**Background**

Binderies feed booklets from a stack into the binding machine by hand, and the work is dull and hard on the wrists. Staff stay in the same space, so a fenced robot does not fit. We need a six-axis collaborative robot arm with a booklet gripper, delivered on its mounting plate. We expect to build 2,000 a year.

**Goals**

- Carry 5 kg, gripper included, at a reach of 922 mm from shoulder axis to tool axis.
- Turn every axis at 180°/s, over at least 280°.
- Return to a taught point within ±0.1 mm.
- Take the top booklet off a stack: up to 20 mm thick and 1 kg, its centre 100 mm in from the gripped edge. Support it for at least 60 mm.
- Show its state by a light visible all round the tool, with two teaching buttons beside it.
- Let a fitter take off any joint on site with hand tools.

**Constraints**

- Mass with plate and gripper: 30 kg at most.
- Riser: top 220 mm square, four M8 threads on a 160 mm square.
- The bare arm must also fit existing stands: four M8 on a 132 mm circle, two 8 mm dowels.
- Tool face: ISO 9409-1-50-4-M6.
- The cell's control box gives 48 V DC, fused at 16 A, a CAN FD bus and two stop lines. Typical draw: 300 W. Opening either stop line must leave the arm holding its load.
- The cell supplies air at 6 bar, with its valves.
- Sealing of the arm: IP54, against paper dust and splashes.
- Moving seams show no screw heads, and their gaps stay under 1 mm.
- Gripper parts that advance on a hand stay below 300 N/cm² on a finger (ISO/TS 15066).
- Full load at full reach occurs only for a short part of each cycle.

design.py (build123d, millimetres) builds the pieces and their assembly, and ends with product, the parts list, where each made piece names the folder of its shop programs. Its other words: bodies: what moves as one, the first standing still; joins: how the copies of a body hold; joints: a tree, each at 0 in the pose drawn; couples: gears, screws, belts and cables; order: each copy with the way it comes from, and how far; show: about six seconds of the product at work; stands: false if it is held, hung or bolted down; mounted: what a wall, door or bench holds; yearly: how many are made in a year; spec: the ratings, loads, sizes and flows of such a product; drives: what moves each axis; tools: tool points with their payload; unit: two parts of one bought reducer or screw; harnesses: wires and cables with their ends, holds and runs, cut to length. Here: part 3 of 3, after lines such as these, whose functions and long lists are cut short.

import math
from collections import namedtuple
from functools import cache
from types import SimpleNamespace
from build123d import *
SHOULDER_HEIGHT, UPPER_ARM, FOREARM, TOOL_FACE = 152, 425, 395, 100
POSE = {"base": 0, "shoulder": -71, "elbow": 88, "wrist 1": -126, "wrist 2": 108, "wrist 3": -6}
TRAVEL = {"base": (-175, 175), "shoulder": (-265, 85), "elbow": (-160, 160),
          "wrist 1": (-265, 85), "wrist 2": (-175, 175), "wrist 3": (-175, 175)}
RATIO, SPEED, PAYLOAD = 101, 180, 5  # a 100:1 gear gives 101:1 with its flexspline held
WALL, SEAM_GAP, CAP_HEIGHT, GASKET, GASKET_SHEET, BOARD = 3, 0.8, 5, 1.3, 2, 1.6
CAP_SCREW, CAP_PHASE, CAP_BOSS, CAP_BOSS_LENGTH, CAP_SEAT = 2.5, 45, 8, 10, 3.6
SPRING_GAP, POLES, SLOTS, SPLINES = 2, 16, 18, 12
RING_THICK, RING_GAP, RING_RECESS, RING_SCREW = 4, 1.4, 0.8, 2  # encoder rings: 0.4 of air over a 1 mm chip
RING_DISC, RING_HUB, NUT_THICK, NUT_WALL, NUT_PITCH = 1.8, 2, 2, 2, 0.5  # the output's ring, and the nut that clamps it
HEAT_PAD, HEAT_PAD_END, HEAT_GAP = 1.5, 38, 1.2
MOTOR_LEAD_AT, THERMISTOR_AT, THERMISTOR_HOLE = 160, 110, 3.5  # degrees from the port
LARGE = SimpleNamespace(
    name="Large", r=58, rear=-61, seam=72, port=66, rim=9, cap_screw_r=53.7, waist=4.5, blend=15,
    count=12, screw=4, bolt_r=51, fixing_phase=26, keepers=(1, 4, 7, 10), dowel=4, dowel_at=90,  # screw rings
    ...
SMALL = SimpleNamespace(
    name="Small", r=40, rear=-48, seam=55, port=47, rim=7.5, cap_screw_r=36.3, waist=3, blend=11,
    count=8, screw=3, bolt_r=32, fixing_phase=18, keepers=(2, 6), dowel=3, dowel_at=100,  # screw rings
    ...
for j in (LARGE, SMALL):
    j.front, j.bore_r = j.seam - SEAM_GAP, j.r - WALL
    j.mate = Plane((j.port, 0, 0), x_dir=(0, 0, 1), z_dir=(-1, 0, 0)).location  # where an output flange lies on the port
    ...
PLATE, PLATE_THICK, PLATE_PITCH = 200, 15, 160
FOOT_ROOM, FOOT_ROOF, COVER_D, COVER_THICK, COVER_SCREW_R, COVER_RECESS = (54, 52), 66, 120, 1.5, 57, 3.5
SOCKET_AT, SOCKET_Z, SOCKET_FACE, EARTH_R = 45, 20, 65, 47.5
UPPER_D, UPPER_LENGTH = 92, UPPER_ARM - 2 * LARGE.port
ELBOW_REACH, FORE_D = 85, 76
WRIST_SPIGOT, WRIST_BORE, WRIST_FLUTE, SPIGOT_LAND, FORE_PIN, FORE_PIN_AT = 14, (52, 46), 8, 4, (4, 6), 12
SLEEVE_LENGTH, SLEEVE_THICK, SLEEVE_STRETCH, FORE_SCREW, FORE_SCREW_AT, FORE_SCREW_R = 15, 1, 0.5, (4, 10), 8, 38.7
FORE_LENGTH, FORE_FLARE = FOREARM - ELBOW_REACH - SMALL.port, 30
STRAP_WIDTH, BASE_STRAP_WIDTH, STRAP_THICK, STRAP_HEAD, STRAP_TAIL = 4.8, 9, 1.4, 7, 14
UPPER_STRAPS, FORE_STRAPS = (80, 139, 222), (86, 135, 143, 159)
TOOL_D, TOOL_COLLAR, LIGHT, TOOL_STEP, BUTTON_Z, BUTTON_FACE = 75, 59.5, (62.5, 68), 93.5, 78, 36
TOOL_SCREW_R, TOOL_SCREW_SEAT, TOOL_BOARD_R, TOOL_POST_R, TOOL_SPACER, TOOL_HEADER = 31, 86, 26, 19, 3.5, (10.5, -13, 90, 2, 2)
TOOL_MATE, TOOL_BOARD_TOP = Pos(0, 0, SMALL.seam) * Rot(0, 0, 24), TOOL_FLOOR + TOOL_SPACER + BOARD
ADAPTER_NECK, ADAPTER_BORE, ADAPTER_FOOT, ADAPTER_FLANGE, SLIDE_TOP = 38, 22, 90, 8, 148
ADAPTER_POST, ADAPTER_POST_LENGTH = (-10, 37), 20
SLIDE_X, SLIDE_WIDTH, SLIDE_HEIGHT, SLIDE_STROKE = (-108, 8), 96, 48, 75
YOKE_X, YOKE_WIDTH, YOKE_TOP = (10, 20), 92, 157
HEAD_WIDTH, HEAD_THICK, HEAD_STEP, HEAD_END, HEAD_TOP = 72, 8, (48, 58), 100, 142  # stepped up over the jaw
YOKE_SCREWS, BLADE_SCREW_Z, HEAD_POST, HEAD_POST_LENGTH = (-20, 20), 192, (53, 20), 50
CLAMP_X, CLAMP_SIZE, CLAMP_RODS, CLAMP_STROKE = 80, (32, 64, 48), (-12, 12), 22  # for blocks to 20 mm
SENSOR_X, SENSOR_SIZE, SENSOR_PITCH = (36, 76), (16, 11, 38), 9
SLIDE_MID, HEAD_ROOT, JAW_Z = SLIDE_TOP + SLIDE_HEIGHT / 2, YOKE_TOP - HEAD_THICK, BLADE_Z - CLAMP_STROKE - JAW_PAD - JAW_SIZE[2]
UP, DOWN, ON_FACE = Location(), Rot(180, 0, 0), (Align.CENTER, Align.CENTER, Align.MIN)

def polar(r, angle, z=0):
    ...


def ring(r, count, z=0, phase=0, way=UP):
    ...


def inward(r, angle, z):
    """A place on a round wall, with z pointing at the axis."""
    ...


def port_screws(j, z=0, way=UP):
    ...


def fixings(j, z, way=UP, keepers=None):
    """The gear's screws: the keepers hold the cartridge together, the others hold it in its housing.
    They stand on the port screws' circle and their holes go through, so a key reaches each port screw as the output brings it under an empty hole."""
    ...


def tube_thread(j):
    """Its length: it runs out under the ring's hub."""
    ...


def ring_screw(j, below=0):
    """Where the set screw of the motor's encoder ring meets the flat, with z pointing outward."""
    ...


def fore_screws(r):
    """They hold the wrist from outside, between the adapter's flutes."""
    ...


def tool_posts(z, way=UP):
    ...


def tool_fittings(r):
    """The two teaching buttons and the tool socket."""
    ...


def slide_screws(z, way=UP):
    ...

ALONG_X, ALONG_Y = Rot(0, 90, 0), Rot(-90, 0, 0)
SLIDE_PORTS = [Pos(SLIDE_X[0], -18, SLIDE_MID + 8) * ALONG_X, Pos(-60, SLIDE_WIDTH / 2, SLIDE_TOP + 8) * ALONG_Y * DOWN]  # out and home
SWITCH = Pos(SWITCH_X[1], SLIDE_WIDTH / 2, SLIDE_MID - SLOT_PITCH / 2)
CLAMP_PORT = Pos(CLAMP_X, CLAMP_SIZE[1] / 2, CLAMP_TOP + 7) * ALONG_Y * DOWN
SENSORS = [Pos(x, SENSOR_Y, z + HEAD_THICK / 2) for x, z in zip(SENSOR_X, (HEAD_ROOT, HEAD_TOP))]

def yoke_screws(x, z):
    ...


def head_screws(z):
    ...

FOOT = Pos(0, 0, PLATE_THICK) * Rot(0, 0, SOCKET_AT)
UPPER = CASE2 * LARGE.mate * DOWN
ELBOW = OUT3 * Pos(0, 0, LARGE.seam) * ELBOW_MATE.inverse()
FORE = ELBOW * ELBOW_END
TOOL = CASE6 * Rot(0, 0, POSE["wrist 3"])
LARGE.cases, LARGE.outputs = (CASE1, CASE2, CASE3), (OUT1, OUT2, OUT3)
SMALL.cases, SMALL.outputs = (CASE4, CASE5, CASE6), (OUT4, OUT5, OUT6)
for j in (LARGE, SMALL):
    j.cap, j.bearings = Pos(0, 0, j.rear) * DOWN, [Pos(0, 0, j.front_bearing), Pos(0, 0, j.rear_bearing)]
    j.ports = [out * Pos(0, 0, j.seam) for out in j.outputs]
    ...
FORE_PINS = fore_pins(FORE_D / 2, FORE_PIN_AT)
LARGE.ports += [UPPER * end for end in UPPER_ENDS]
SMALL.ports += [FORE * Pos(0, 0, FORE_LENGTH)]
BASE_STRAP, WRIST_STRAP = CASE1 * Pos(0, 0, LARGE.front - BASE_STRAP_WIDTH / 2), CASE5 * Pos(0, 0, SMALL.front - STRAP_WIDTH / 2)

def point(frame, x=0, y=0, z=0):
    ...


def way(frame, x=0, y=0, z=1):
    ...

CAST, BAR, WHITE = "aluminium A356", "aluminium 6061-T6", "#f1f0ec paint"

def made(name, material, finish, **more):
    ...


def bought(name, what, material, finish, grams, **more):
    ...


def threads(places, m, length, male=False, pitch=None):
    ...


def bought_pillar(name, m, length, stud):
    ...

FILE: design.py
def joint_pieces(j, motor, brake, grams):
    n, (bore, outside, width), steel = j.name, j.bearing, "alloy steel 42CrMo4"
    gear = (f"strain wave reducer unit, size {j.gear}, {RATIO - 1}:1, hat type, high-torque series, {2 * j.gear_r} mm across, with crossed roller output bearing and lip seal, "
            f"{j.count} fixing holes tapped through, recessed hub of bore {j.cam_d} with a flat")
    motor = f"frameless servo motor kit {j.stator_d} mm, {SLOTS} slots, {POLES} poles, 48 V, {motor}, 3100 rpm"
    brake = f"spring-applied brake {j.brake_d} x {j.brake_length}, {brake}, 48 V 5 W"
    bearing = f"deep groove ball bearing {6803 if j is SMALL else 6806}-ZZ, {bore} x {outside} x {width}"
    tube_bearing = f"deep groove ball bearing {6701 if j is SMALL else 6704}-ZZ, " + " x ".join(map(str, j.tube_bearing))
    encoder = lambda seat: f"axial nonius magnet ring, {j.pole_pairs}/{j.pole_pairs - 1} pole pairs, {j.encoder_d} mm, on a hub of bore {seat} with a flat"
    shaft_ring = lambda use, d: bought(f"{n} {use} snap ring", f"retaining ring SW{d}, a circlip without lugs for a shaft", "spring steel", "blackened steel",
                                       round(d * j.snap[0] / 20, 1), flexible=True)
    cap = lambda m, use: {"bought": f"ISO4762 M{m}x{j.lengths[use]}"}
    return {
        **made(f"{n} housing", CAST, WHITE), **made(f"{n} rim", "ASA", "#e2531f plastic"), **made(f"{n} lid", "ASA", "#f1f0ec plastic"),
        **made(f"{n} gasket", "foam", "#f1f0ec rubber"), **made(f"{n} motor carrier", "aluminium A380", "aluminium"), **made(f"{n} bearing plate", BAR, "aluminium"),
        **made(f"{n} rotor shaft", steel, "steel"), **made(f"{n} output flange", steel, "steel"), **made(f"{n} encoder mount", BAR, "aluminium"),
        **made(f"{n} cable tube", BAR, "aluminium", threads=threads([Pos(0, 0, j.tube_back)], j.tube_d, tube_thread(j), True, NUT_PITCH)),
        **made(f"{n} reading board", "FR4", "green"), **made(f"{n} drive board", "FR4", "green"),
        **bought(f"{n} flexspline", gear, steel, "steel", grams["flexspline"]),
        **bought(f"{n} crossed roller race", gear, "bearing steel 100Cr6", "blackened steel", grams["race"],
                 threads=threads(fixings(j, j.gear_back + j.brim), j.screw, j.race_front - j.gear_back - j.brim)),
        **bought(f"{n} circular spline", gear, steel, "steel", grams["spline"], threads=threads(ring(j.ring_bolt_r, j.ring_count, j.gear_front, 0, DOWN), j.screw, j.ring_length - 1)),
        **bought(f"{n} wave generator", gear, "bearing steel 100Cr6", "steel", grams["cam"]), **bought(f"{n} output seal", gear, "rubber NBR", "black rubber", 2),
        **bought(f"{n} stator", motor, "electrical steel M270-35A", "dark grey paint", grams["stator"]), **bought(f"{n} winding", motor, "copper", "copper", grams["winding"]),
        **bought(f"{n} rotor", motor, "steel C45", "nickel", grams["rotor"]),
        **bought(f"{n} bearing inner ring", bearing, "bearing steel 100Cr6", "steel", grams["bearing"] * 0.4),
        **bought(f"{n} bearing outer ring", bearing, "bearing steel 100Cr6", "steel", grams["bearing"] * 0.6),
        **bought(f"{n} tube bearing inner ring", tube_bearing, "bearing steel 100Cr6", "steel", grams["tube_bearing"] * 0.4),
        **bought(f"{n} tube bearing outer ring", tube_bearing, "bearing steel 100Cr6", "steel", grams["tube_bearing"] * 0.6),
        **bought(f"{n} wave spring", f"wave spring for a {outside} mm bearing seat, strip {j.spring_strip} thick, {j.preload} N at {SPRING_GAP} mm high", "spring steel", "blackened steel",
                 round(outside * j.spring * j.spring_strip / 50, 1), flexible=True),
        **bought(f"{n} bore snap ring", f"retaining ring SB{outside}, a circlip without lugs for a bore", "spring steel", "blackened steel", round(outside * j.snap[0] / 22, 1), flexible=True),
        **shaft_ring("shaft", bore), **shaft_ring("hub", j.cam_d),
        **bought(f"{n} shaft seal", f"rotary shaft lip seal {j.seal_bore} x {j.seal_d} x {j.seal}, NBR", "rubber NBR", "black rubber", 2),
        **bought(f"{n} inner seal", f"rotary shaft lip seal {j.inner_seal[0]} x {j.inner_seal[1]} x {j.seal}, NBR", "rubber NBR", "black rubber", 2),
        **bought(f"{n} seam ring", f"dust lip seal for a {2 * j.flange_r:g} mm rim, made 3% under size, lip outward, no spring, NBR, greased", "rubber NBR", "#55585c rubber", 1),
        **bought(f"{n} grommet", f"rubber end grommet for a tube {j.tube_d} x {j.tube_bore}", "rubber NBR", "black rubber", 0.5),
        **bought(f"{n} brake body", brake, "steel C45", "zinc steel", grams["brake"]), **bought(f"{n} brake disc", brake, "steel C45", "#6b5a3a paint", grams["disc"]),
        **bought(f"{n} brake hub", brake, "steel C45", "steel", grams["hub"]),
        **bought(f"{n} motor encoder ring", encoder(j.encoder_seat), BAR, "blackened steel", grams["ring"], threads=threads([ring_screw(j, 0.05)], RING_SCREW, 6)),
        **bought(f"{n} output encoder ring", encoder(j.tube_d), BAR, "blackened steel", grams["thin_ring"]),
        **bought(f"{n} ring nut", f"thin slotted lock nut M{j.tube_d}x{NUT_PITCH}, {NUT_THICK} thick", "brass C360", "brass", round(j.tube_d / 9, 1),
                 threads=threads([UP], j.tube_d, NUT_THICK, pitch=NUT_PITCH)),
        **bought_pillar(f"{n} pillar", j.pillar_screw, j.pillar, 2 * j.pillar_screw), **bought_pillar(f"{n} short pillar", j.pillar_screw, j.tier, j.tier_stud),
        **bought_pillar(f"{n} tie post", j.pillar_screw, j.post, 2 * j.pillar_screw), f"{n} ring screw": {"bought": f"ISO4026 M{RING_SCREW}x4"},
        f"{n} rim screw": {"bought": f"ISO7380 M{CAP_SCREW}x8", "finish": "stainless steel"}, f"{n} board screw": cap(j.pillar_screw, "board"), f"{n} brake screw": cap(j.brake_screw, "brake"),
        f"{n} carrier screw": cap(j.screw, "keeper"), f"{n} housing screw": cap(j.screw, "housing"), f"{n} output screw": cap(j.screw, "ring"),
        **bought(f"{n} port screw", f"low head socket screw DIN 7984 M{j.screw}x{j.lengths['port']}, class 10.9", steel, "blackened steel", round(j.screw ** 3 / 36, 1),
                 threads=threads([DOWN], j.screw, j.lengths["port"], True)),
        f"{n} dowel": {"bought": f"ISO2338 {j.dowel}x{j.lengths['dowel']}"}}


SLIDE_UNIT = f"guided air cylinder, double acting, bore 16, stroke {SLIDE_STROKE}, on ball bushes, with a magnetic switch for both ends, 24 V 20 mA, with lead"
CLAMP_UNIT = "compact guided air cylinder, bore 16, stroke 25, spring return"
PIECES = {
    **made("Mounting plate", BAR, "aluminium"), **made("Foot", CAST, WHITE), **made("Foot cover", "aluminium 5052-H32", "aluminium"),
    **made("Upper arm tube", CAST, WHITE), **made("Band", "silicone", "#8e9096 rubber"), **made("Elbow bend", CAST, WHITE),
    **made("Forearm tube", BAR, WHITE), **made("Wrist adapter", BAR, "aluminium"), **made("Wrist sleeve", "silicone", "#f1f0ec rubber"),
    **made("Large heat plate", "aluminium 5052-H32", "aluminium"),
    **bought("Large heat pad", f"soft insulating thermal gap pad, {HEAT_PAD} thick, 5 W/mK, one side adhesive", "silicone", "#8e9096 rubber", 1),
    **joint_pieces(LARGE, "2 N m rated, 5 peak, with a thermistor in the winding", "2 N m",
                   dict(flexspline=135, race=510, spline=560, cam=220, stator=330, winding=265, rotor=205, bearing=25, tube_bearing=6, brake=235, disc=22, hub=16, ring=38, thin_ring=20)),
    **joint_pieces(SMALL, "0.5 N m rated, 1.4 peak", "0.4 N m",
                   dict(flexspline=47, race=180, spline=125, cam=39, stator=75, winding=60, rotor=40, bearing=8, tube_bearing=3, brake=62, disc=7, hub=7, ring=10, thin_ring=6)),
    **made("Tool ring", BAR, "aluminium"), **made("Light ring", "acrylic", "clear"), **made("Light seal", "silicone", "clear"),
    **made("Tool flange", BAR, "aluminium"), **made("Tool board", "FR4", "green"),
    **made("Gripper adapter", BAR, "aluminium"), **made("Head plate", BAR, "aluminium"), **made("Blade", "stainless steel 304", "stainless steel"),
    **made("Jaw", BAR, "aluminium"), **made("Jaw pad", "rubber NBR", "black rubber"),
    **bought("Base socket", "M20 panel socket, two poles of 60 V 25 A, earth and four signal poles, IP67", "brass C360", "black plastic", 45, threads=threads([UP], 20, 15, True)),

    **bought("Teach button", "flush push button M12, 24 V 0.1 A, IP65, with leads", "stainless steel 304", "stainless steel", 7, threads=threads([UP], 12, 11, True)),
    **bought("Tool socket", "M12 panel socket, 8 poles, 30 V 2 A, with leads", "brass C360", "nickel", 10, threads=threads([UP], 12, 11, True)),
    **bought("Tool board spacer", f"nylon spacer sleeve for M2.5, {TOOL_SPACER} long", "PA6", "white plastic", 0.1),
    **bought_pillar("Tool tie post", 2.5, 15, 8), **bought_pillar("Head tie post", 5, HEAD_POST_LENGTH, 7), **bought_pillar("Adapter tie post", 5, ADAPTER_POST_LENGTH, 7),
    **bought("Slide cylinder", SLIDE_UNIT, BAR, "aluminium", 950, threads=threads(SLIDE_PORTS, 5, 6) + threads(slide_screws(SLIDE_TOP), 5, 10)),
    **bought("Slide switch", SLIDE_UNIT, "PBT-GF30", "black plastic", 3),
    **bought("Slide yoke", SLIDE_UNIT, "steel C45", "aluminium", 480, threads=threads(yoke_screws(YOKE_X[0], BLADE_SCREW_Z), 4, 10) + threads(head_screws(YOKE_TOP), 4, 12)),
    **bought("Clamp cylinder", CLAMP_UNIT, BAR, "aluminium", 185, threads=threads([CLAMP_PORT], 5, 6)),
    **bought("Clamp rods", CLAMP_UNIT, "steel C45", "chrome", 43, threads=threads([Pos(CLAMP_X, y, JAW_Z) * DOWN for y in CLAMP_RODS], 4, 10)),
    **bought("Paper sensor", "photoelectric sensor, diffuse with background suppression, 24 V 20 mA, PNP, with lead", "PBT-GF30", "black plastic", 12),
    **bought("Air fitting", "push-in air fitting M5 for 4 mm hose", "brass C360", "nickel", 4, threads=threads([UP], 5, 4, True)),
    **bought("Throttle fitting", "push-in air fitting M5 for 4 mm hose, with a fixed 0.4 mm orifice that throttles both ways", "brass C360", "nickel", 4, threads=threads([UP], 5, 4, True)),
    **bought("Base strap", f"cable tie {BASE_STRAP_WIDTH} x 430, black", "PA6", "black plastic", 6),
    **{f"{name} strap": {"bought": f"cable tie {STRAP_WIDTH} x 430, black", "material": "PA6", "finish": "black plastic", "grams": 3}
       for name in ("Pad", "Upper arm", "Forearm", "Wrist")},
    "Forearm pin": {"bought": f"ISO2338 {FORE_PIN[0]}x{FORE_PIN[1]}", "finish": WHITE},
    **{name: {"bought": size, "finish": "zinc steel"} for name, size in {
        "Foot bolt": "ISO4762 M8x30", "Foot dowel": "ISO2338 8x20", "Cover screw": "ISO7380 M3x6", "Earth screw": "ISO4762 M3x6", "Upper arm screw": "ISO4762 M4x14",
        "Blanking screw": "ISO4026 M3x4", "Wrist screw": "ISO4762 M3x10", "Tool flange screw": "ISO4762 M3x30", "Tool board screw": "ISO7380 M2.5x8",
        "Tool dowel": "ISO2338 6x12", "Adapter screw": "ISO4762 M6x16", "Slide screw": "ISO4762 M5x16", "Head screw": "ISO10642 M4x16", "Blade screw": "ISO7380 M4x10",
        "Clamp screw": "ISO4762 M4x55", "Jaw screw": "ISO10642 M4x12", "Sensor screw": "ISO7380 M3x16", "Large heat screw": "ISO4762 M3x10",
        "Forearm screw": f"ISO10642 M{FORE_SCREW[0]}x{FORE_SCREW[1]}"}.items()}}
PIECES["Tie pillar"] = PIECES["Large pillar"]

# ---------------------------------------------------------------- bodies, joins and order
def copies(name, count, first=1):
    return [f"{name}-{k}" for k in range(first, first + count)]


class Module:
    """One of the six joints: its size, its frames, and the names of its copies."""

    def __init__(self, name, size, index, case_body, output_body):
        self.name, self.size, self.index, self.case_body, self.output_body = name, size, index, case_body, output_body
        self.case, self.output = size.cases[index], size.outputs[index]
        self.front, self.rear = way(self.case), way(self.case, z=-1)
        self.counts = {"rim screw": 4, "bearing inner ring": 2, "bearing outer ring": 2, "grommet": 2, "pillar": 4, "short pillar": 4, "brake screw": 3, "heat screw": 2,
                       "tie post": len(size.tie_posts), "board screw": len(size.board_screws),
                       "carrier screw": len(size.keepers), "housing screw": size.count - len(size.keepers), "output screw": size.ring_count, "port screw": size.count}

    def __call__(self, *pieces):
        return [c for p in pieces for c in copies(f"{self.size.name} {p}", self.counts.get(p, 1), self.counts.get(p, 1) * self.index + 1)]

    def __getitem__(self, piece):
        return self(piece)[0]


LINKS = ("foot", "shoulder unit", "upper arm", "forearm", "first wrist link", "second wrist link", "tool end")
MODULES = J1, J2, J3, J4, J5, J6 = (
    Module("base", LARGE, 0, LINKS[1], LINKS[0]), Module("shoulder", LARGE, 1, LINKS[2], LINKS[1]), Module("elbow", LARGE, 2, LINKS[2], LINKS[3]),
    Module("wrist 1", SMALL, 0, LINKS[3], LINKS[4]), Module("wrist 2", SMALL, 1, LINKS[4], LINKS[5]), Module("wrist 3", SMALL, 2, LINKS[5], LINKS[6]))

BODIES = {
    "foot": ["Mounting plate-1", "Foot-1"], "shoulder unit": [],
    "upper arm": ["Upper arm tube-1", *copies("Upper arm screw", 2 * LARGE.count), *copies("Band", 2), *copies("Blanking screw", 3), *copies("Large dowel", 2, 4)],
    "forearm": ["Elbow bend-1", "Forearm tube-1", "Wrist adapter-1", *copies("Forearm pin", 2), *copies("Wrist screw", SMALL.count), "Small dowel-4",
                *copies("Forearm screw", SMALL.count), "Wrist sleeve-1"],
    "first wrist link": [], "second wrist link": [],
    "tool end": ["Tool ring-1", "Light ring-1", "Tool flange-1", "Tool board-1", "Tool socket-1", "Tool dowel-1", "Gripper adapter-1", "Slide cylinder-1", "Slide switch-1",
                 *copies("Tool flange screw", 8), *copies("Tool board spacer", 4), *copies("Tool board screw", 3), "Tool tie post-1", *copies("Teach button", 2),
                 *copies("Light seal", 2), *copies("Adapter screw", 4), "Adapter tie post-1", *copies("Slide screw", 4), *copies("Throttle fitting", 2)],
    "gripper head": ["Slide yoke-1", "Head plate-1", "Blade-1", "Clamp cylinder-1", "Air fitting-1", "Head tie post-1", *copies("Head screw", 2), *copies("Blade screw", 2),
                     *copies("Clamp screw", 4), *copies("Paper sensor", 2), *copies("Sensor screw", 4)],
    "gripper jaw": ["Clamp rods-1", "Jaw-1", "Jaw pad-1", *copies("Jaw screw", 2)]}
# Screws in metal are set with medium threadlocker, which also seals the three blanking screws.
JOINS = [*([pin, "Mounting plate-1", "press"] for pin in copies("Foot dowel", 2)), *([band, "Upper arm tube-1", "press"] for band in copies("Band", 2)),
         ["Large dowel-4", J2["housing"], "press"], ["Large dowel-5", J3["housing"], "press"], ["Small dowel-4", J4["housing"], "press"],
         ["Tool dowel-1", "Tool flange-1", "press"], ["Jaw pad-1", "Jaw-1", "glue"], ["Forearm tube-1", "Elbow bend-1", "glue"], ["Wrist sleeve-1", "Forearm tube-1", "press"],
         *([pin, "Forearm tube-1", "press"] for pin in copies("Forearm pin", 2))]
for m, carried in zip(MODULES, ("Foot-1", J1["housing"], "Elbow bend-1", J5["housing"], J6["housing"], "Tool ring-1")):
    BODIES[m.case_body] += m("housing", "rim", "lid", "gasket", "rim screw", "motor carrier", "stator", "winding", "bearing outer ring", "wave spring", "bearing plate",
                             "bore snap ring", "shaft seal", "flexspline", "crossed roller race", "output seal", "brake body", "pillar", "reading board", "tube bearing outer ring",
                             "encoder mount", "short pillar", "drive board", "board screw", "tie post", "brake screw", "carrier screw", "housing screw")
    BODIES[m.output_body] += m("circular spline", "output flange", "inner seal", "cable tube", "grommet", "seam ring", "tube bearing inner ring", "output encoder ring",
                               "ring nut", "output screw", "port screw", "dowel")
    BODIES[f"{m.name} rotor"] = m("rotor shaft", "rotor", "bearing inner ring", "shaft snap ring", "wave generator", "hub snap ring", "brake hub", "brake disc",
                                  "motor encoder ring", "ring screw")
    JOINS += [[*m("stator", "motor carrier"), "press"], [*m("rotor", "rotor shaft"), "glue"], [*m("bearing plate", "motor carrier"), "press"],
              [*m("shaft seal", "bearing plate"), "press"], [*m("inner seal", "output flange"), "press"], [*m("seam ring", "output flange"), "press"],
              *([c, m["rotor shaft"], "press"] for c in m("bearing inner ring", "wave generator", "brake hub")),
              [*m("bore snap ring", "bearing plate"), "snap"], *([c, m["rotor shaft"], "snap"] for c in m("shaft snap ring", "hub snap ring")),
              [*m("cable tube", "output flange"), "press"], *([c, m["cable tube"], "press"] for c in m("grommet")), [m["dowel"], carried, "press"]]
    if m.size is LARGE:
        BODIES[m.case_body] += m("heat plate", "heat screw", "heat pad")
        JOINS.append([*m("heat pad", "heat plate"), "glue"])
STRAPS = {"Base strap-1": (LINKS[1], J1["housing"]), **{c: (LINKS[2], "Upper arm tube-1") for c in ["Pad strap-1", *copies("Upper arm strap", 2)]},
          **{c: (LINKS[3], "Forearm tube-1") for c in copies("Forearm strap", len(FORE_STRAPS))}, "Wrist strap-1": (LINKS[4], J5["housing"])}
for c, (link, under) in STRAPS.items():
    BODIES[link].append(c)
    JOINS.append([c, under, "tie"])


def put(names, side=None, travel=60):
    return {"put": [names] if isinstance(names, str) else names, **({"from": side, "travel": travel} if side else {})}


def from_the_side(names, frame, places, lift):
    """Screws of a ring that are brought in from outside and dropped into their holes; a straight ball-end driver leans 5 degrees off the link to turn them."""
    return [{"put": [name], "path": [way(frame, z=lift), way(frame, *place.position.normalized() * 120)]} for name, place in zip(names, places)]


def group(name, *steps):
    return {"group": name, "steps": list(steps)}


def fit_cartridge(m):
    """The cartridge is built and run on the bench, and then bolted to the link that it drives; its port screws lie captive in the output flange,
    and a long key turns them through the gear's empty fixing holes. The output is turned on by one hole for those under the keepers.
    Whatever is pressed on the shaft from the front is pressed against an anvil under the shaft's rear end."""
    front, rear, bearings = m.front, m.rear, list(zip(m("bearing inner ring"), m("bearing outer ring")))
    return [
        put(m("dowel"), rear, 20),
        group(f"{m.name} cartridge",
              put(m("motor carrier")), put(m("stator", "winding"), front), put(m("wave spring"), front),
              group(f"{m.name} shaft", put(m("rotor shaft")), put(m("rotor"), rear), put(list(bearings[1]), rear), put(m("brake hub"), rear)), put(f"@{m.name} shaft", front, 80),
              group(f"{m.name} plate", put(m("bearing plate")), put(list(bearings[0]), rear), put(m("bore snap ring"), rear)), put(f"@{m.name} plate", front),
              put(m("shaft snap ring"), front), put(m("shaft seal"), front),
              put(m("flexspline", "crossed roller race", "output seal", "circular spline", "wave generator"), front), put(m("hub snap ring"), front), put(m("carrier screw"), rear, 90),
              group(f"{m.name} output", put(m("output flange")), put(m("inner seal"), rear, 20), put(m("cable tube"), front, 130), put(m("grommet")[0], front, 20),
                    put(m("seam ring"), front, 20), put(m("port screw"), rear, 130)),
              put(f"@{m.name} output", front, 130), put(m("output screw"), front, 30),
              put(m("brake body", "brake disc"), rear), put(m("brake screw"), rear), put(m("motor encoder ring"), rear), put(m("ring screw"), way(m.case * m.size.ring_screw)),
              put(m("pillar"), rear), put(m("encoder mount"), rear), put(m("tube bearing inner ring", "tube bearing outer ring"), rear), put(m("reading board"), rear),
              put(m("short pillar"), rear), put(m("output encoder ring"), rear), put(m("ring nut"), rear, 20), put(m("grommet")[1], rear, 20)),
        put(f"@{m.name} cartridge", rear, 40)]


def fit_module(m):
    """The housing slides over its cartridge. To part the arm here it stays on: with the cap off and the bus unplugged,
    one housing screw is drawn, and the port screws are undone through its hole as the joint is turned."""
    return [*fit_cartridge(m), put(m("housing"), m.rear, 140), put(m("housing screw"), m.rear, 120)]


def close_module(m):
    """Once the bus is threaded, the drive board goes in from the rear; its wires are plugged and tied, and the cap goes on."""
    cooling = ("heat plate", "heat screw", "heat pad") if m.size is LARGE else ()
    return [put(m(piece), m.rear) for piece in (*cooling, "drive board", "board screw", "tie post", "gasket", "lid", "rim", "rim screw")]


OUTWARD, AHEAD = way(TOOL), way(TOOL, 1, 0, 0)
ORDER = [
    put("Mounting plate-1"), put(copies("Foot dowel", 2), [0, 0, 1], 30),
    group("pedestal", put("Foot-1"), put("Base socket-1", way(FOOT, 1, 0, 0), 40), put(["Earth screw-1", "Tie pillar-1"], [0, 0, -1], 90), *fit_module(J1),
          put("Foot cover-1", [0, 0, -1], 20), put(copies("Cover screw", 4), [0, 0, -1], 20)),
    put("@pedestal", [0, 0, 1], 30), *from_the_side(copies("Foot bolt", 4), FOOT, ring(1, 4, 0, 45), 45),
    *fit_module(J2), put("Large dowel-4", way(UPPER), 20), put("Upper arm tube-1", way(UPPER), 30), put(copies("Blanking screw", 3), way(UPPER, 0, -1, 0), 20),
    *from_the_side(copies("Upper arm screw", LARGE.count), LARGE.ports[3], port_screws(LARGE), -20),
    group("outer arm",
          put(J4("housing")), put("Small dowel-4", way(FORE, z=-1), 20), put("Wrist adapter-1", way(FORE, z=-1), 20), put(copies("Wrist screw", SMALL.count), way(FORE, z=-1), 40),
          group("bonded link", put("Forearm tube-1"), put("Elbow bend-1", way(FORE, z=-1)), *(put(c, way(FORE * p, z=-1), 20) for c, p in zip(copies("Forearm pin", 2), FORE_PINS))),
          put("@bonded link", way(FORE, z=-1), 40), *(put(c, way(FORE * p, z=-1), 20) for c, p in zip(copies("Forearm screw", SMALL.count), fore_screws(0))),
          *fit_module(J3), put("Large dowel-5", way(UPPER, z=-1), 20),
          group("wrist", put("Tool ring-1"), put(copies("Tool board spacer", 4), OUTWARD, 20), put("Tool board-1", OUTWARD, 20),
                put([*copies("Tool board screw", 3), "Tool tie post-1"], OUTWARD, 20), *fit_module(J6), *fit_module(J5), *fit_cartridge(J4)),
          put("@wrist", J4.front, 110), put(J4("housing screw"), J4.rear, 120)),
    put("@outer arm", way(UPPER), 30),
    *from_the_side(copies("Upper arm screw", LARGE.count, LARGE.count + 1), LARGE.ports[4], port_screws(LARGE), -20),
    {"put": [*copies("Band", 2), "Wrist sleeve-1"], "in_place": "opened"},  # closed rings: stretched onto their tubes before these are fitted, and now slid over the screws
    *(put(c, OUTWARD, 30) for c in ("Light seal-1", "Light ring-1", "Light seal-2")),
    group("tool flange", put("Tool flange-1"), *(put(c, way(TOOL * p, z=-1), 30) for c, p in zip([*copies("Teach button", 2), "Tool socket-1"], tool_fittings(0)))),
    put("@tool flange", OUTWARD, 30), put(copies("Tool flange screw", 8), OUTWARD),
    *(step for m in MODULES for step in close_module(m)),
    put("Tool dowel-1", OUTWARD, 20), group("adapter", put("Gripper adapter-1"), put("Adapter tie post-1", way(TOOL, z=-1))),
    put("@adapter", OUTWARD, 20), put(copies("Adapter screw", 4), OUTWARD, 70),
    group("gripper", put(["Slide cylinder-1", "Slide yoke-1", "Slide switch-1"]),
          group("clamp", put("Head plate-1"), put(["Clamp cylinder-1", "Clamp rods-1"], way(TOOL, z=-1), 30), put(copies("Clamp screw", 4), way(TOOL, z=-1)),
                put("Air fitting-1", way(TOOL, 0, 1, 0), 20), put("Head tie post-1", way(TOOL, z=-1)),
                put("Jaw-1", OUTWARD, 20), put(copies("Jaw screw", 2), OUTWARD, 20), put("Jaw pad-1", OUTWARD, 20),
                put(copies("Paper sensor", 2), way(TOOL, 0, -1, 0), 20), put(copies("Sensor screw", 4), way(TOOL, 0, -1, 0), 30)),
          put("@clamp", AHEAD, 20), put(copies("Head screw", 2), way(TOOL, z=-1)), put("Blade-1", AHEAD, 120), put(copies("Blade screw", 2), AHEAD, 160),
          *(put(c, way(TOOL * p, z=-1), 20) for c, p in zip(copies("Throttle fitting", 2), SLIDE_PORTS))),
    put("@gripper", OUTWARD, 60), *from_the_side(copies("Slide screw", 4), TOOL, slide_screws(0), -18), {"put": list(STRAPS), "in_place": "tied"}]

# ---------------------------------------------------------------- axes
# The ranges are the bare arm's; the controller keeps the links and the gripper clear of each other and of the plate.
AXES = [{"name": m.name, "type": "hinge", "on": on, "moves": moves, "at": point(m.case), "axis": m.rear if m is J1 or m is J4 else m.front,
         "range": [end - POSE[m.name] for end in TRAVEL[m.name]]} for m, on, moves in zip(MODULES, LINKS, LINKS[1:])]
ROTORS = [{"name": f"{m.name} rotor", "type": "hinge", "on": m.case_body, "moves": f"{m.name} rotor", "at": point(m.case), "axis": axis["axis"]} for m, axis in zip(MODULES, AXES)]

# ---------------------------------------------------------------- wiring
POWER, SIGNALS, PHASES, BRAKE = ["GND", "+48V"], ["CANH", "CANL", "STOP_A", "STOP_B"], ["U", "V", "W"], ["STOP_B", "BRAKE"]
BUS = ["+48V", "GND", *SIGNALS]  # on the port side of the wrists, power and signals share a plug
WRIST_OUTLET, TOOL_INLET = ["+48V_WRIST", *BUS[1:]], ["+48V_IN", "GND", "CANH", "CANL"]  # behind and ahead of their fuses
ENCODER, THERMISTOR = ["+5V", "GND", "SCK", "MISO", "MOSI", "CS1", "CS2"], ["WINDING", "GND"]
TOOL_PLUG = ["+24V_TOOL", "+24V_TOOL", "GND", "GND", "DI0", "DI1", "DO0", "DO1", "AI0", "AO0"]
# Rails, all from the control box:
#   +48 V, 16 A, 30 A for seconds, fused 16 A in the box: base socket, then from drive board to drive board through the cable tubes. It feeds one large joint
#     at its rated torque and full speed, and the controller shares it among the axes. It stays on in a stop, so that the box's chopper and resistor
#     take the braking energy at 54 V; D5 of each drive board clips spikes. F1 of the elbow's board, 6 A, guards the wrists' wires, and F1 of the tool board, 2 A, that board
#   STOP_A and STOP_B, 48 V, each fused 1 A in the box and opened by its own contact of the stop relay. STOP_A feeds the gate drivers' converter U8 and holds Q8 on;
#     STOP_B feeds the brake coils and enables U8. When either opens, the bridges lose their gate supply and the six brakes fall, whatever the firmware does
#   +12 V, 0.03 A: U8 of each drive board, for its gate drivers. +5 V, 0.22 A: U1, for the encoders and U2. +3.3 V, 0.1 A: U2, for the controller
#   +24 V, 1.5 A: U1 of the tool board, for the lamps, and through the electronic fuse U5 for the tool socket
#   earth: base socket to the earth screw in the foot. The CAN FD pair runs with the supply and ends in R16 of the tool board
# Each motor: half bridges Q1 to Q6 of its drive board, J3, motor lead (12 A large, 3 A small). Each brake: Q7 and Q8 in series, J4, brake lead (0.1 A).
# Each pair of encoders: SPI of U3, J5, encoder lead. Teaching buttons: J3 and J4 of the tool board. Tool socket: its J2.
# Phase currents: four-terminal shunts R1 to R3, each with its own difference amplifier, U9 to U11.
# Temperatures: R26 at each bridge, and a large motor's thermistor on J9. The drive cuts its current back from 80 C at the bridge or 120 C in the winding.
# Paper sensors and slide switch (24 V, 20 mA) and both cylinders: inputs and valves of the control box, by the lines strapped to the arm.
# The clamp has a 3/2 valve there, and its spring opens it. The slide has a 5/3 valve that vents both sides when either stop line opens,
# and a sealed regulator for each side: 2 bar out and 4 bar home. Its fittings throttle the air both ways, so the first stroke after a stop is held back too.
MARKED = "marked with the number of its socket"
COLOURS = ["red", "black", "white", "blue", "yellow", "green", "orange", "violet", "grey", "brown"]
BUS_AMPS = (16, 16, 16, 5.7, 4.1, 2.5, 0.9)
ARM_WIRE, WRIST_WIRE, SIGNAL_WIRE = (f"AWG{size} PTFE flex" for size in (14, 20, 26))  # fine-stranded, for torsion


def spot(frame, r, angle, z):
    return point(frame * polar(r, angle, z))


def plug(board, ref, **more):
    return {"board": board, "ref": ref, **more}


def lead(copy, place, **more):
    """Wires that leave a unit along the z of a place, side by side along its y."""
    return {"on": copy, "by": "lead", "at": point(place), "out": way(place), "row": way(place, 0, 1, 0), **more}


def tie(copy, place):
    return {"tie": copy, "at": point(place), "along": way(place)}


def harness(name, after, start, end, run, nets, gauges, amps, holds=None, **cover):
    """Wires from pin to like pin along one run."""
    return {"name": name, "after": after, "ends": {"a": start, "b": end}, "holds": holds or {}, "runs": [{"via": ["a", *run, "b"], **cover}],
            "wires": [[net, f"a.{k}", f"b.{k}", f"{gauge} {colour}", current] for k, (net, gauge, current, colour) in enumerate(zip(nets, gauges, amps, COLOURS), 1)]}


def bus_plug(m, ref):
    """The plugs of a section's tube side pass through the cable tube, one after the other."""
    return plug(m["drive board"], ref, after=m["drive board"], keyed=MARKED)


def over_board(m, x, y, height):
    """A place behind the drive board, in the board's own x and y."""
    return m.case * Pos(0, 0, m.size.drive - BOARD) * DOWN * Pos(x, y, height)


def port_side(m):
    """One end of a bus section: its plugs with their nets and their ways to a tie, and the way from there past the motor to the middle of the side port."""
    j, lead_over = m.size, lambda *places: [point(over_board(m, *place)) for place in places]
    past_the_motor = [point(m.case, j.carrier_d / 2 + 6, 0, -4), point(m.case, j.port - 4)]
    if j is SMALL:
        return [(bus_plug(m, "J1"), BUS, j.leads["tie"], lead_over((33, -1, 1)))], tie(m["pillar"], m.case * Pos(j.reader_r + 2, 0, (j.back + j.reader) / 2)), past_the_motor
    plugs = [(bus_plug(m, "J1"), POWER, j.leads["tie"], lead_over((46, 14, 6))), (bus_plug(m, "J6"), SIGNALS, j.leads["signal_tie"], lead_over((34, 11, 13), (43, 9, 11)))]
    return plugs, {**tie(m("tie post")[1], over_board(m, j.pillar_r + 5.3, 0, 7) * ALONG_Y), "after": m["tie post"]}, [*lead_over((48, -13, 0), (49, -12, -12)), *past_the_motor]


def tube_side(m, wrists=False):
    """The other kind of end: a tie on the post takes the twist off the plugs, and the way goes on through the cable tube."""
    j, r, lead_over = m.size, m.size.pillar_r, lambda *places: [point(over_board(m, *place)) for place in places]
    if wrists:
        plugs, place = [(bus_plug(m, "J8"), WRIST_OUTLET, 28, lead_over((-r - 7, -3, 6)))], over_board(m, -r, 5, 9)
    elif j is LARGE:
        plugs = [(bus_plug(m, "J2"), POWER, j.leads["post"], lead_over((-r - 6, 14, 6))),
                 (bus_plug(m, "J7"), SIGNALS, j.leads["signal_post"], lead_over((-33, 29, 12), (-r - 7, 14, 11)))]
        place = over_board(m, -r + 2, 5.3, 8) * Rot(0, 0, -20)
    else:
        plugs = [(bus_plug(m, "J2"), POWER, j.leads["post"], lead_over((-r - 6, 2, 5))),
                 (bus_plug(m, "J7"), SIGNALS, j.leads["signal_post"], lead_over((-10, 13, 12), (-r - 6, 5, 10)))]
        place = over_board(m, -r, -4.3, 8)
    return plugs, {**tie(m["tie post"], place * ALONG_X), "after": m["tie post"]}, [*lead_over((-10, 0, 11)), *down_the_tube(m)]


def down_the_tube(m):
    return [point(m.case, z=m.size.tube_back), point(m.case, z=m.size.nose - 5)]


def bus(k, after, start, end, length):
    """Loose wires that twist between two ties, one for each net of the start's plugs."""
    (starts, first_tie, way_in), (ends, last_tie, way_out) = start, end
    poles = lambda side, plugs: {POWER[1] if POWER[1] in net else net: (net, f"{side}{n}.{pin}") for n, (_, nets, _, _) in enumerate(plugs) for pin, net in enumerate(nets, 1)}
    wires, power = [], ARM_WIRE if BUS_AMPS[k] == max(BUS_AMPS) else WRIST_WIRE
    for line, (net, a) in poles("a", starts).items():
        far_net, b = poles("b", ends)[line]
        gauge, amps = (power, BUS_AMPS[k]) if line in POWER else (SIGNAL_WIRE, 0.1 * (6 - k) if line == "STOP_B" else 0.05)
        wires.append([net if net == far_net else f"{net}>{far_net}", a, b, f"{gauge} {COLOURS[BUS.index(line)]}", amps])
    return {"name": f"Bus {k + 1}", "after": after, "holds": {"t": first_tie, "u": last_tie}, "wires": wires,
            "ends": {f"{side}{n}": end for side, plugs in (("a", starts), ("b", ends)) for n, (end, *_) in enumerate(plugs)},
            "runs": [*([f"a{n}", free, *points, "t"] for n, (*_, free, points) in enumerate(starts)), {"via": ["t", length, *way_in, *way_out[::-1], "u"], "cover": "twisted"},
                     *(["u", free, *points[::-1], f"b{n}"] for n, (*_, free, points) in enumerate(ends))]}


def round_the_boards(m, angle, rise):
    return [spot(m.case, m.size.board_r + 3, angle, z) for z in (m.size.reader, m.size.drive - rise)]


def thermistor_lead(m):
    j = m.size
    start = lead(m["winding"], m.case * polar(j.lead_r, THERMISTOR_AT, j.stack[0] - j.end_turn) * DOWN, pitch=1)
    run = [j.leads["thermistor"], spot(m.case, j.lead_r, THERMISTOR_AT, j.back - 2), *round_the_boards(m, THERMISTOR_AT, 9)]
    return harness(f"Thermistor lead, {m.name}", m["tie post"], start, plug(m["drive board"], "J9", fitted_in_place=True), run, THERMISTOR, ["AWG30 PTFE"] * 2, [0.001] * 2)


def joint_leads(m):
    j, after = m.size, m["tie post"]
    motor = lead(m["winding"], m.case * polar(j.lead_r, MOTOR_LEAD_AT, j.stack[0] - j.end_turn) * DOWN, pitch=j.lead_hole / 4)
    brake = lead(m["brake body"], m.case * inward(j.brake_d / 2, j.brake_lead_at, j.brake_back + 4) * DOWN, pitch=1.5)
    return [harness(f"Motor lead, {m.name}", after, motor, plug(m["drive board"], "J3", fitted_in_place=True),
                    [j.leads["motor"], spot(m.case, j.lead_r, MOTOR_LEAD_AT, j.back - 2), *round_the_boards(m, MOTOR_LEAD_AT, 4)], PHASES, [j.gauge] * 3, [j.amps] * 3),
            harness(f"Brake lead, {m.name}", after, brake, plug(m["drive board"], "J4"), [j.leads["brake"], *round_the_boards(m, j.brake_lead_at, 10)], BRAKE, ["AWG26 PTFE"] * 2, [0.1] * 2),
            harness(f"Encoder lead, {m.name}", m["housing screw"], plug(m["reading board"], "J1"), plug(m["drive board"], "J5", after=after),
                    [j.leads["encoder"], round_the_boards(m, j.encoder_lead_at, 9)[1]], ENCODER, ["AWG30 PTFE"] * 7, [0.03] * 7)]


SOCKET_BACK = FOOT * inward(SOCKET_FACE - 15, 0, SOCKET_Z)
EARTH_STUD = FOOT * polar(EARTH_R, 90, FOOT_ROOF)
IN_THE_FOREARM = [point(FORE, z=FORE_LENGTH), point(FORE), point(ELBOW, 15, 0, 40)]
TOOL_LEADS = [TOOL * p for p in tool_fittings(BUTTON_FACE - 11)]
FOOT_SIDE = ([(lead("Base socket-1", SOCKET_BACK * Pos(x, 0, 0), by="solder", pitch=pitch), nets, 36, []) for x, pitch, nets in ((0, 6, POWER), (5, 2.2, SIGNALS))],
             tie("Tie pillar-1", FOOT * Pos(EARTH_R - 6.5, 0, FOOT_ROOF - LARGE.pillar + 3)), [point(FOOT, 22, 0, 60)])
TOOL_SIDE = ([(plug("Tool board-1", "J1", out=way(TOOL, 0, 1, 0)), TOOL_INLET, 40, [point(TOOL, 17, 14, TOOL_BOARD_TOP + 5), point(TOOL, 23, 7, TOOL_BOARD_TOP + 9)])],
             tie("Tool tie post-1", TOOL * tool_posts(TOOL_BOARD_TOP + 12)[0] * Pos(0, -4) * ALONG_X), [point(TOOL, 5, 0, TOOL_BOARD_TOP + 12), point(TOOL, z=TOOL_BOARD_TOP)])
FOREARM_SIDE = (*port_side(J4)[:2], port_side(J4)[2] + IN_THE_FOREARM)
HARNESSES = [
    bus(0, J1["housing screw"], FOOT_SIDE, tube_side(J1), 235),
    {"name": "Earth wire", "after": "Earth screw-1", "runs": [["a", 100, point(FOOT, 20, 12, 25), "b"]], "wires": [["PE", "a.1", "b.1", "AWG16 green-yellow"]],
     "ends": {"a": lead("Base socket-1", SOCKET_BACK * Pos(-4, 6, 0), by="solder"),
              "b": {"on": "Earth screw-1", "by": "ring M3", "at": point(EARTH_STUD), "out": way(FOOT, 0, -1, 0), "row": [0, 0, -1]}}},
    *(bus(k, a["housing screw"], port_side(a), tube_side(b), a.size.leads["bus"]) for k, a, b in ((1, J1, J2), (4, J5, J4), (5, J6, J5))),
    bus(2, "@outer arm", port_side(J2), port_side(J3), 470),
    bus(3, "@wrist", FOREARM_SIDE, tube_side(J3, wrists=True), 605),
    bus(6, J6["housing screw"], TOOL_SIDE, tube_side(J6), 165),
    *(h for m in MODULES for h in joint_leads(m)), *(thermistor_lead(m) for m in MODULES if m.size is LARGE),
    *(harness(f"Button lead {k}", "Light seal-2", lead(f"Teach button-{k}", TOOL_LEADS[k - 1], pitch=2), plug("Tool board-1", f"J{k + 2}", keyed=MARKED),
              [42, point(TOOL_LEADS[k - 1], 3, 10, 14)], [f"BUTTON{k}", "GND"], ["AWG30 PTFE"] * 2, [0.01] * 2) for k in (1, 2)),
    harness("Tool socket lead", "Light seal-2", lead("Tool socket-1", TOOL_LEADS[2], pitch=0.9), plug("Tool board-1", "J2"),
            [42, point(TOOL_LEADS[2], 4, 0, 22)], TOOL_PLUG, ["AWG28 PTFE"] * 10, [0.75] * 4 + [0.1] * 6)]  # two leads on each supply pole


def strapped(line, d, base, upper, fore):
    """A line's ties at the straps, from the foot to the first one on the forearm, at these angles round the links."""
    off = STRAP_THICK + d / 2 + 0.3
    places = [BASE_STRAP * polar(LARGE.r + off, base), *(UPPER * polar(UPPER_D / 2 + off, upper, z) for z in UPPER_STRAPS), FORE * polar(FORE_D / 2 + off, fore, FORE_STRAPS[0])]
    return {f"{line}{k}": tie(name, place) for k, (name, place) in enumerate(zip(STRAPS, places), 1)}


def up_the_arm(line):
    return [f"{line}2", UPPER_STRAPS[1] - UPPER_STRAPS[0] + 0.5, f"{line}3", UPPER_STRAPS[2] - UPPER_STRAPS[1] + 0.5, f"{line}4"]


def hose_end(copy, port):
    return {"on": copy, "by": "fitting", "at": point(TOOL * port, z=-14), "out": way(TOOL * port, z=-1)}


def from_the_box(x):
    """The lines go on to the cell's valves and inputs."""
    return {"by": "open", "at": [x, PLATE / 2 + 20, PLATE_THICK + 5], "out": [0, 0, 1]}


BUNDLE = STRAP_THICK + 5.4
BASE_LOOP = 400  # free length of the lines from the cell to the base strap
WRIST_LOOP, WRIST_SKEW = 660, 20  # free length from the wrist strap to the head, and degrees at which the lines cross that strap
SENSOR_TOPS = [TOOL * place * Pos(0, 0, HEAD_THICK / 2 - SENSOR_SIZE[2]) * DOWN for place in SENSORS]
HARNESSES.append({
    "name": "Gripper lines",
    "ends": {"box": from_the_box(-110), "valve": from_the_box(-90), "clamp": hose_end("Air fitting-1", CLAMP_PORT), "slide": hose_end("Throttle fitting-1", SLIDE_PORTS[0]),
             "home": hose_end("Throttle fitting-2", SLIDE_PORTS[1]), "switch": lead("Slide switch-1", TOOL * SWITCH * Pos(-70, 0) * ALONG_Y),
             **{f"sensor{k}": lead(f"Paper sensor-{k}", top) for k, top in enumerate(SENSOR_TOPS, 1)}},
    "holds": {**strapped("black", 7.6, 130, 60, -45), **strapped("white", 7, 155, 20, -15),
              "forearm": tie("Forearm strap-4", FORE * polar(FORE_D / 2 + BUNDLE, -45, FORE_STRAPS[3])),
              "wrist": tie("Wrist strap-1", WRIST_STRAP * Rot(0, 0, 100) * Pos(SMALL.r + BUNDLE, 0, 0) * Rot(-WRIST_SKEW, 0, 0) * ALONG_Y),
              "head": tie("Head tie post-1", TOOL * Pos(*HEAD_POST, HEAD_TOP - HEAD_POST_LENGTH) * Pos(0, 9.5, 5)),
              "adapter": tie("Adapter tie post-1", TOOL * Pos(*ADAPTER_POST, SLIDE_TOP - ADAPTER_FLANGE - ADAPTER_POST_LENGTH) * Pos(0, -8.2, 3) * ALONG_X)},
    "runs": [  # the slack that the axes' whole travel needs lies behind the arm
        ["box", BASE_LOOP, [-120, 130, 100], [-90, 105, 110], [-60, 70, 45], "black1", 465, [-100, 70, 190], [-90, -20, 225], [-40, -90, 265], *up_the_arm("black")],
        {"via": ["black4", 505, [55, -115, 630], [125, -110, 680], [220, -60, 620], "black5", 74, "forearm"], "cover": "ties"},
        ["valve", BASE_LOOP, [-100, 145, 100], [-80, 120, 105], [-50, 85, 45], "white1", 490, [-105, 85, 180], [-110, 0, 215], [-40, -70, 275], *up_the_arm("white"),
         465, [130, -70, 490], [140, 30, 470], [210, 20, 470], [240, -50, 510], "white5", 79, "forearm"],
        {"via": ["forearm", 410, [425, 10, 525], [460, 75, 490], [520, 70, 490], [545, -20, 505], "wrist"], "cover": "ties"},
        ["wrist", WRIST_LOOP, [565, -150, 470], [572, -135, 425], [570, -70, 415], [560, 45, 395], [590, 70, 370], [590, 0, 425], [580, -50, 415], "head"],
        ["head", 115, point(TOOL, 58, 45, 128), point(TOOL, 72, 72, 120), "clamp"], ["head", 115, point(TOOL, 50, 10, 125), point(TOOL, 40, -25, 100), "sensor1"],
        ["head", 140, point(TOOL, 58, 8, 125), point(TOOL, 58, -30, 95), point(TOOL, 70, -42, 88), "sensor2"],
        ["head", 190, point(TOOL, 52, 50, 135), point(TOOL, 45, 85, 122), point(TOOL, 30, 55, 115), "adapter", 205, point(TOOL, -80, 20, 120), point(TOOL, -145, 0, 150), "slide"],
        ["adapter", 150, point(TOOL, -65, 50, 122), point(TOOL, -72, 85, 142), "home"], ["adapter", 150, point(TOOL, -70, 45, 132), point(TOOL, -86, 72, 152), "switch"]],
    "cables": [{"kind": "black PU hose 4x2.5", "d": 4, "from": "box", "to": "clamp"},
               *({"kind": "white PU hose 4x2.5", "d": 4, "from": "valve", "to": port} for port in ("slide", "home")),
               {"kind": "4x0.08 robot cable", "d": 2.8, "from": "box", "to": "switch", "amps": 0.02},
               *({"kind": "3x0.1 robot cable", "d": 2.8, "from": "box", "to": f"sensor{k}", "amps": 0.02} for k in (1, 2))]})

product = {
    "name": "Six-axis collaborative robot arm, 5 kg, with booklet gripper",
    "yearly": 2000,
    "pieces": PIECES, "bodies": BODIES, "joins": JOINS, "order": ORDER, "harnesses": HARNESSES,
    "joints": [*AXES, *ROTORS,
               {"name": "blade", "type": "slide", "on": "tool end", "moves": "gripper head", "at": point(TOOL, 0, 0, SLIDE_MID), "axis": AHEAD, "range": [0, SLIDE_STROKE]},
               {"name": "jaw", "type": "slide", "on": "gripper head", "moves": "gripper jaw", "at": point(TOOL, CLAMP_X, 0, HEAD_TOP), "axis": OUTWARD, "range": [0, CLAMP_STROKE]}],
    "couples": [{"follows": f"{m.name} rotor", "drive": m.name, "ratio": RATIO if axis["on"] == m.case_body else -RATIO, "unit": True,
                 "between": m("wave generator", "circular spline" if axis["on"] == m.case_body else "flexspline")} for m, axis in zip(MODULES, AXES)],
    # rated: the gear's permissible average torque, which the motor gives at 70% efficiency
    "drives": [*({"joint": m.name, "by": m("stator", "rotor"), "rated": m.size.rated, "peak": m.size.peak, "speed": SPEED, "brake": True} for m in MODULES),
               {"joint": "blade", "by": ["Slide cylinder-1", "Slide yoke-1"], "rated": 30, "peak": 40, "speed": 120},  # out at 2 bar, rated less friction; home it pulls 60 N
               {"joint": "jaw", "by": ["Clamp cylinder-1", "Clamp rods-1"], "rated": 100, "peak": 110, "speed": 200}],  # at 6 bar, less the spring
    "tools": [{"on": "Tool flange-1", "at": point(TOOL, z=TOOL_FACE), "payload_kg": PAYLOAD}],  # the arm's rating: in use the gripper is part of it
    "stands": False, "mounted": ["Mounting plate-1"],
    "show": [{"move": {"blade": SLIDE_STROKE}, "seconds": 1.2}, {"move": {"jaw": 14}, "seconds": 0.4},
             {"move": {"base": -10, "shoulder": -15, "elbow": -10, "wrist 1": 44, "wrist 2": -18}, "seconds": 1},
             {"move": {"base": 170, "wrist 3": 90}, "seconds": 1.6},
             {"move": {"shoulder": 15, "elbow": 10, "wrist 1": -6, "wrist 2": -108}, "seconds": 1.2},
             {"move": {"jaw": 0, "blade": 0}, "seconds": 1.2},
             {"move": {name: 0 for name in POSE}, "seconds": 1.7}],
    "spec": {"grams": 22100 + 2300 + 1600, "volts": 48, "watts": 300, "ip": 54,
             "mates": [["Tool flange-1", "PCD 50"], ["Foot-1", "PCD 132"]],
             "flows": [{"of": "air", "bar": bar, "in": point(TOOL * port, z=-13), "out": point(TOOL * port, z=3)} for port, bar in zip((*SLIDE_PORTS, CLAMP_PORT), (2, 4, 6))]},
}
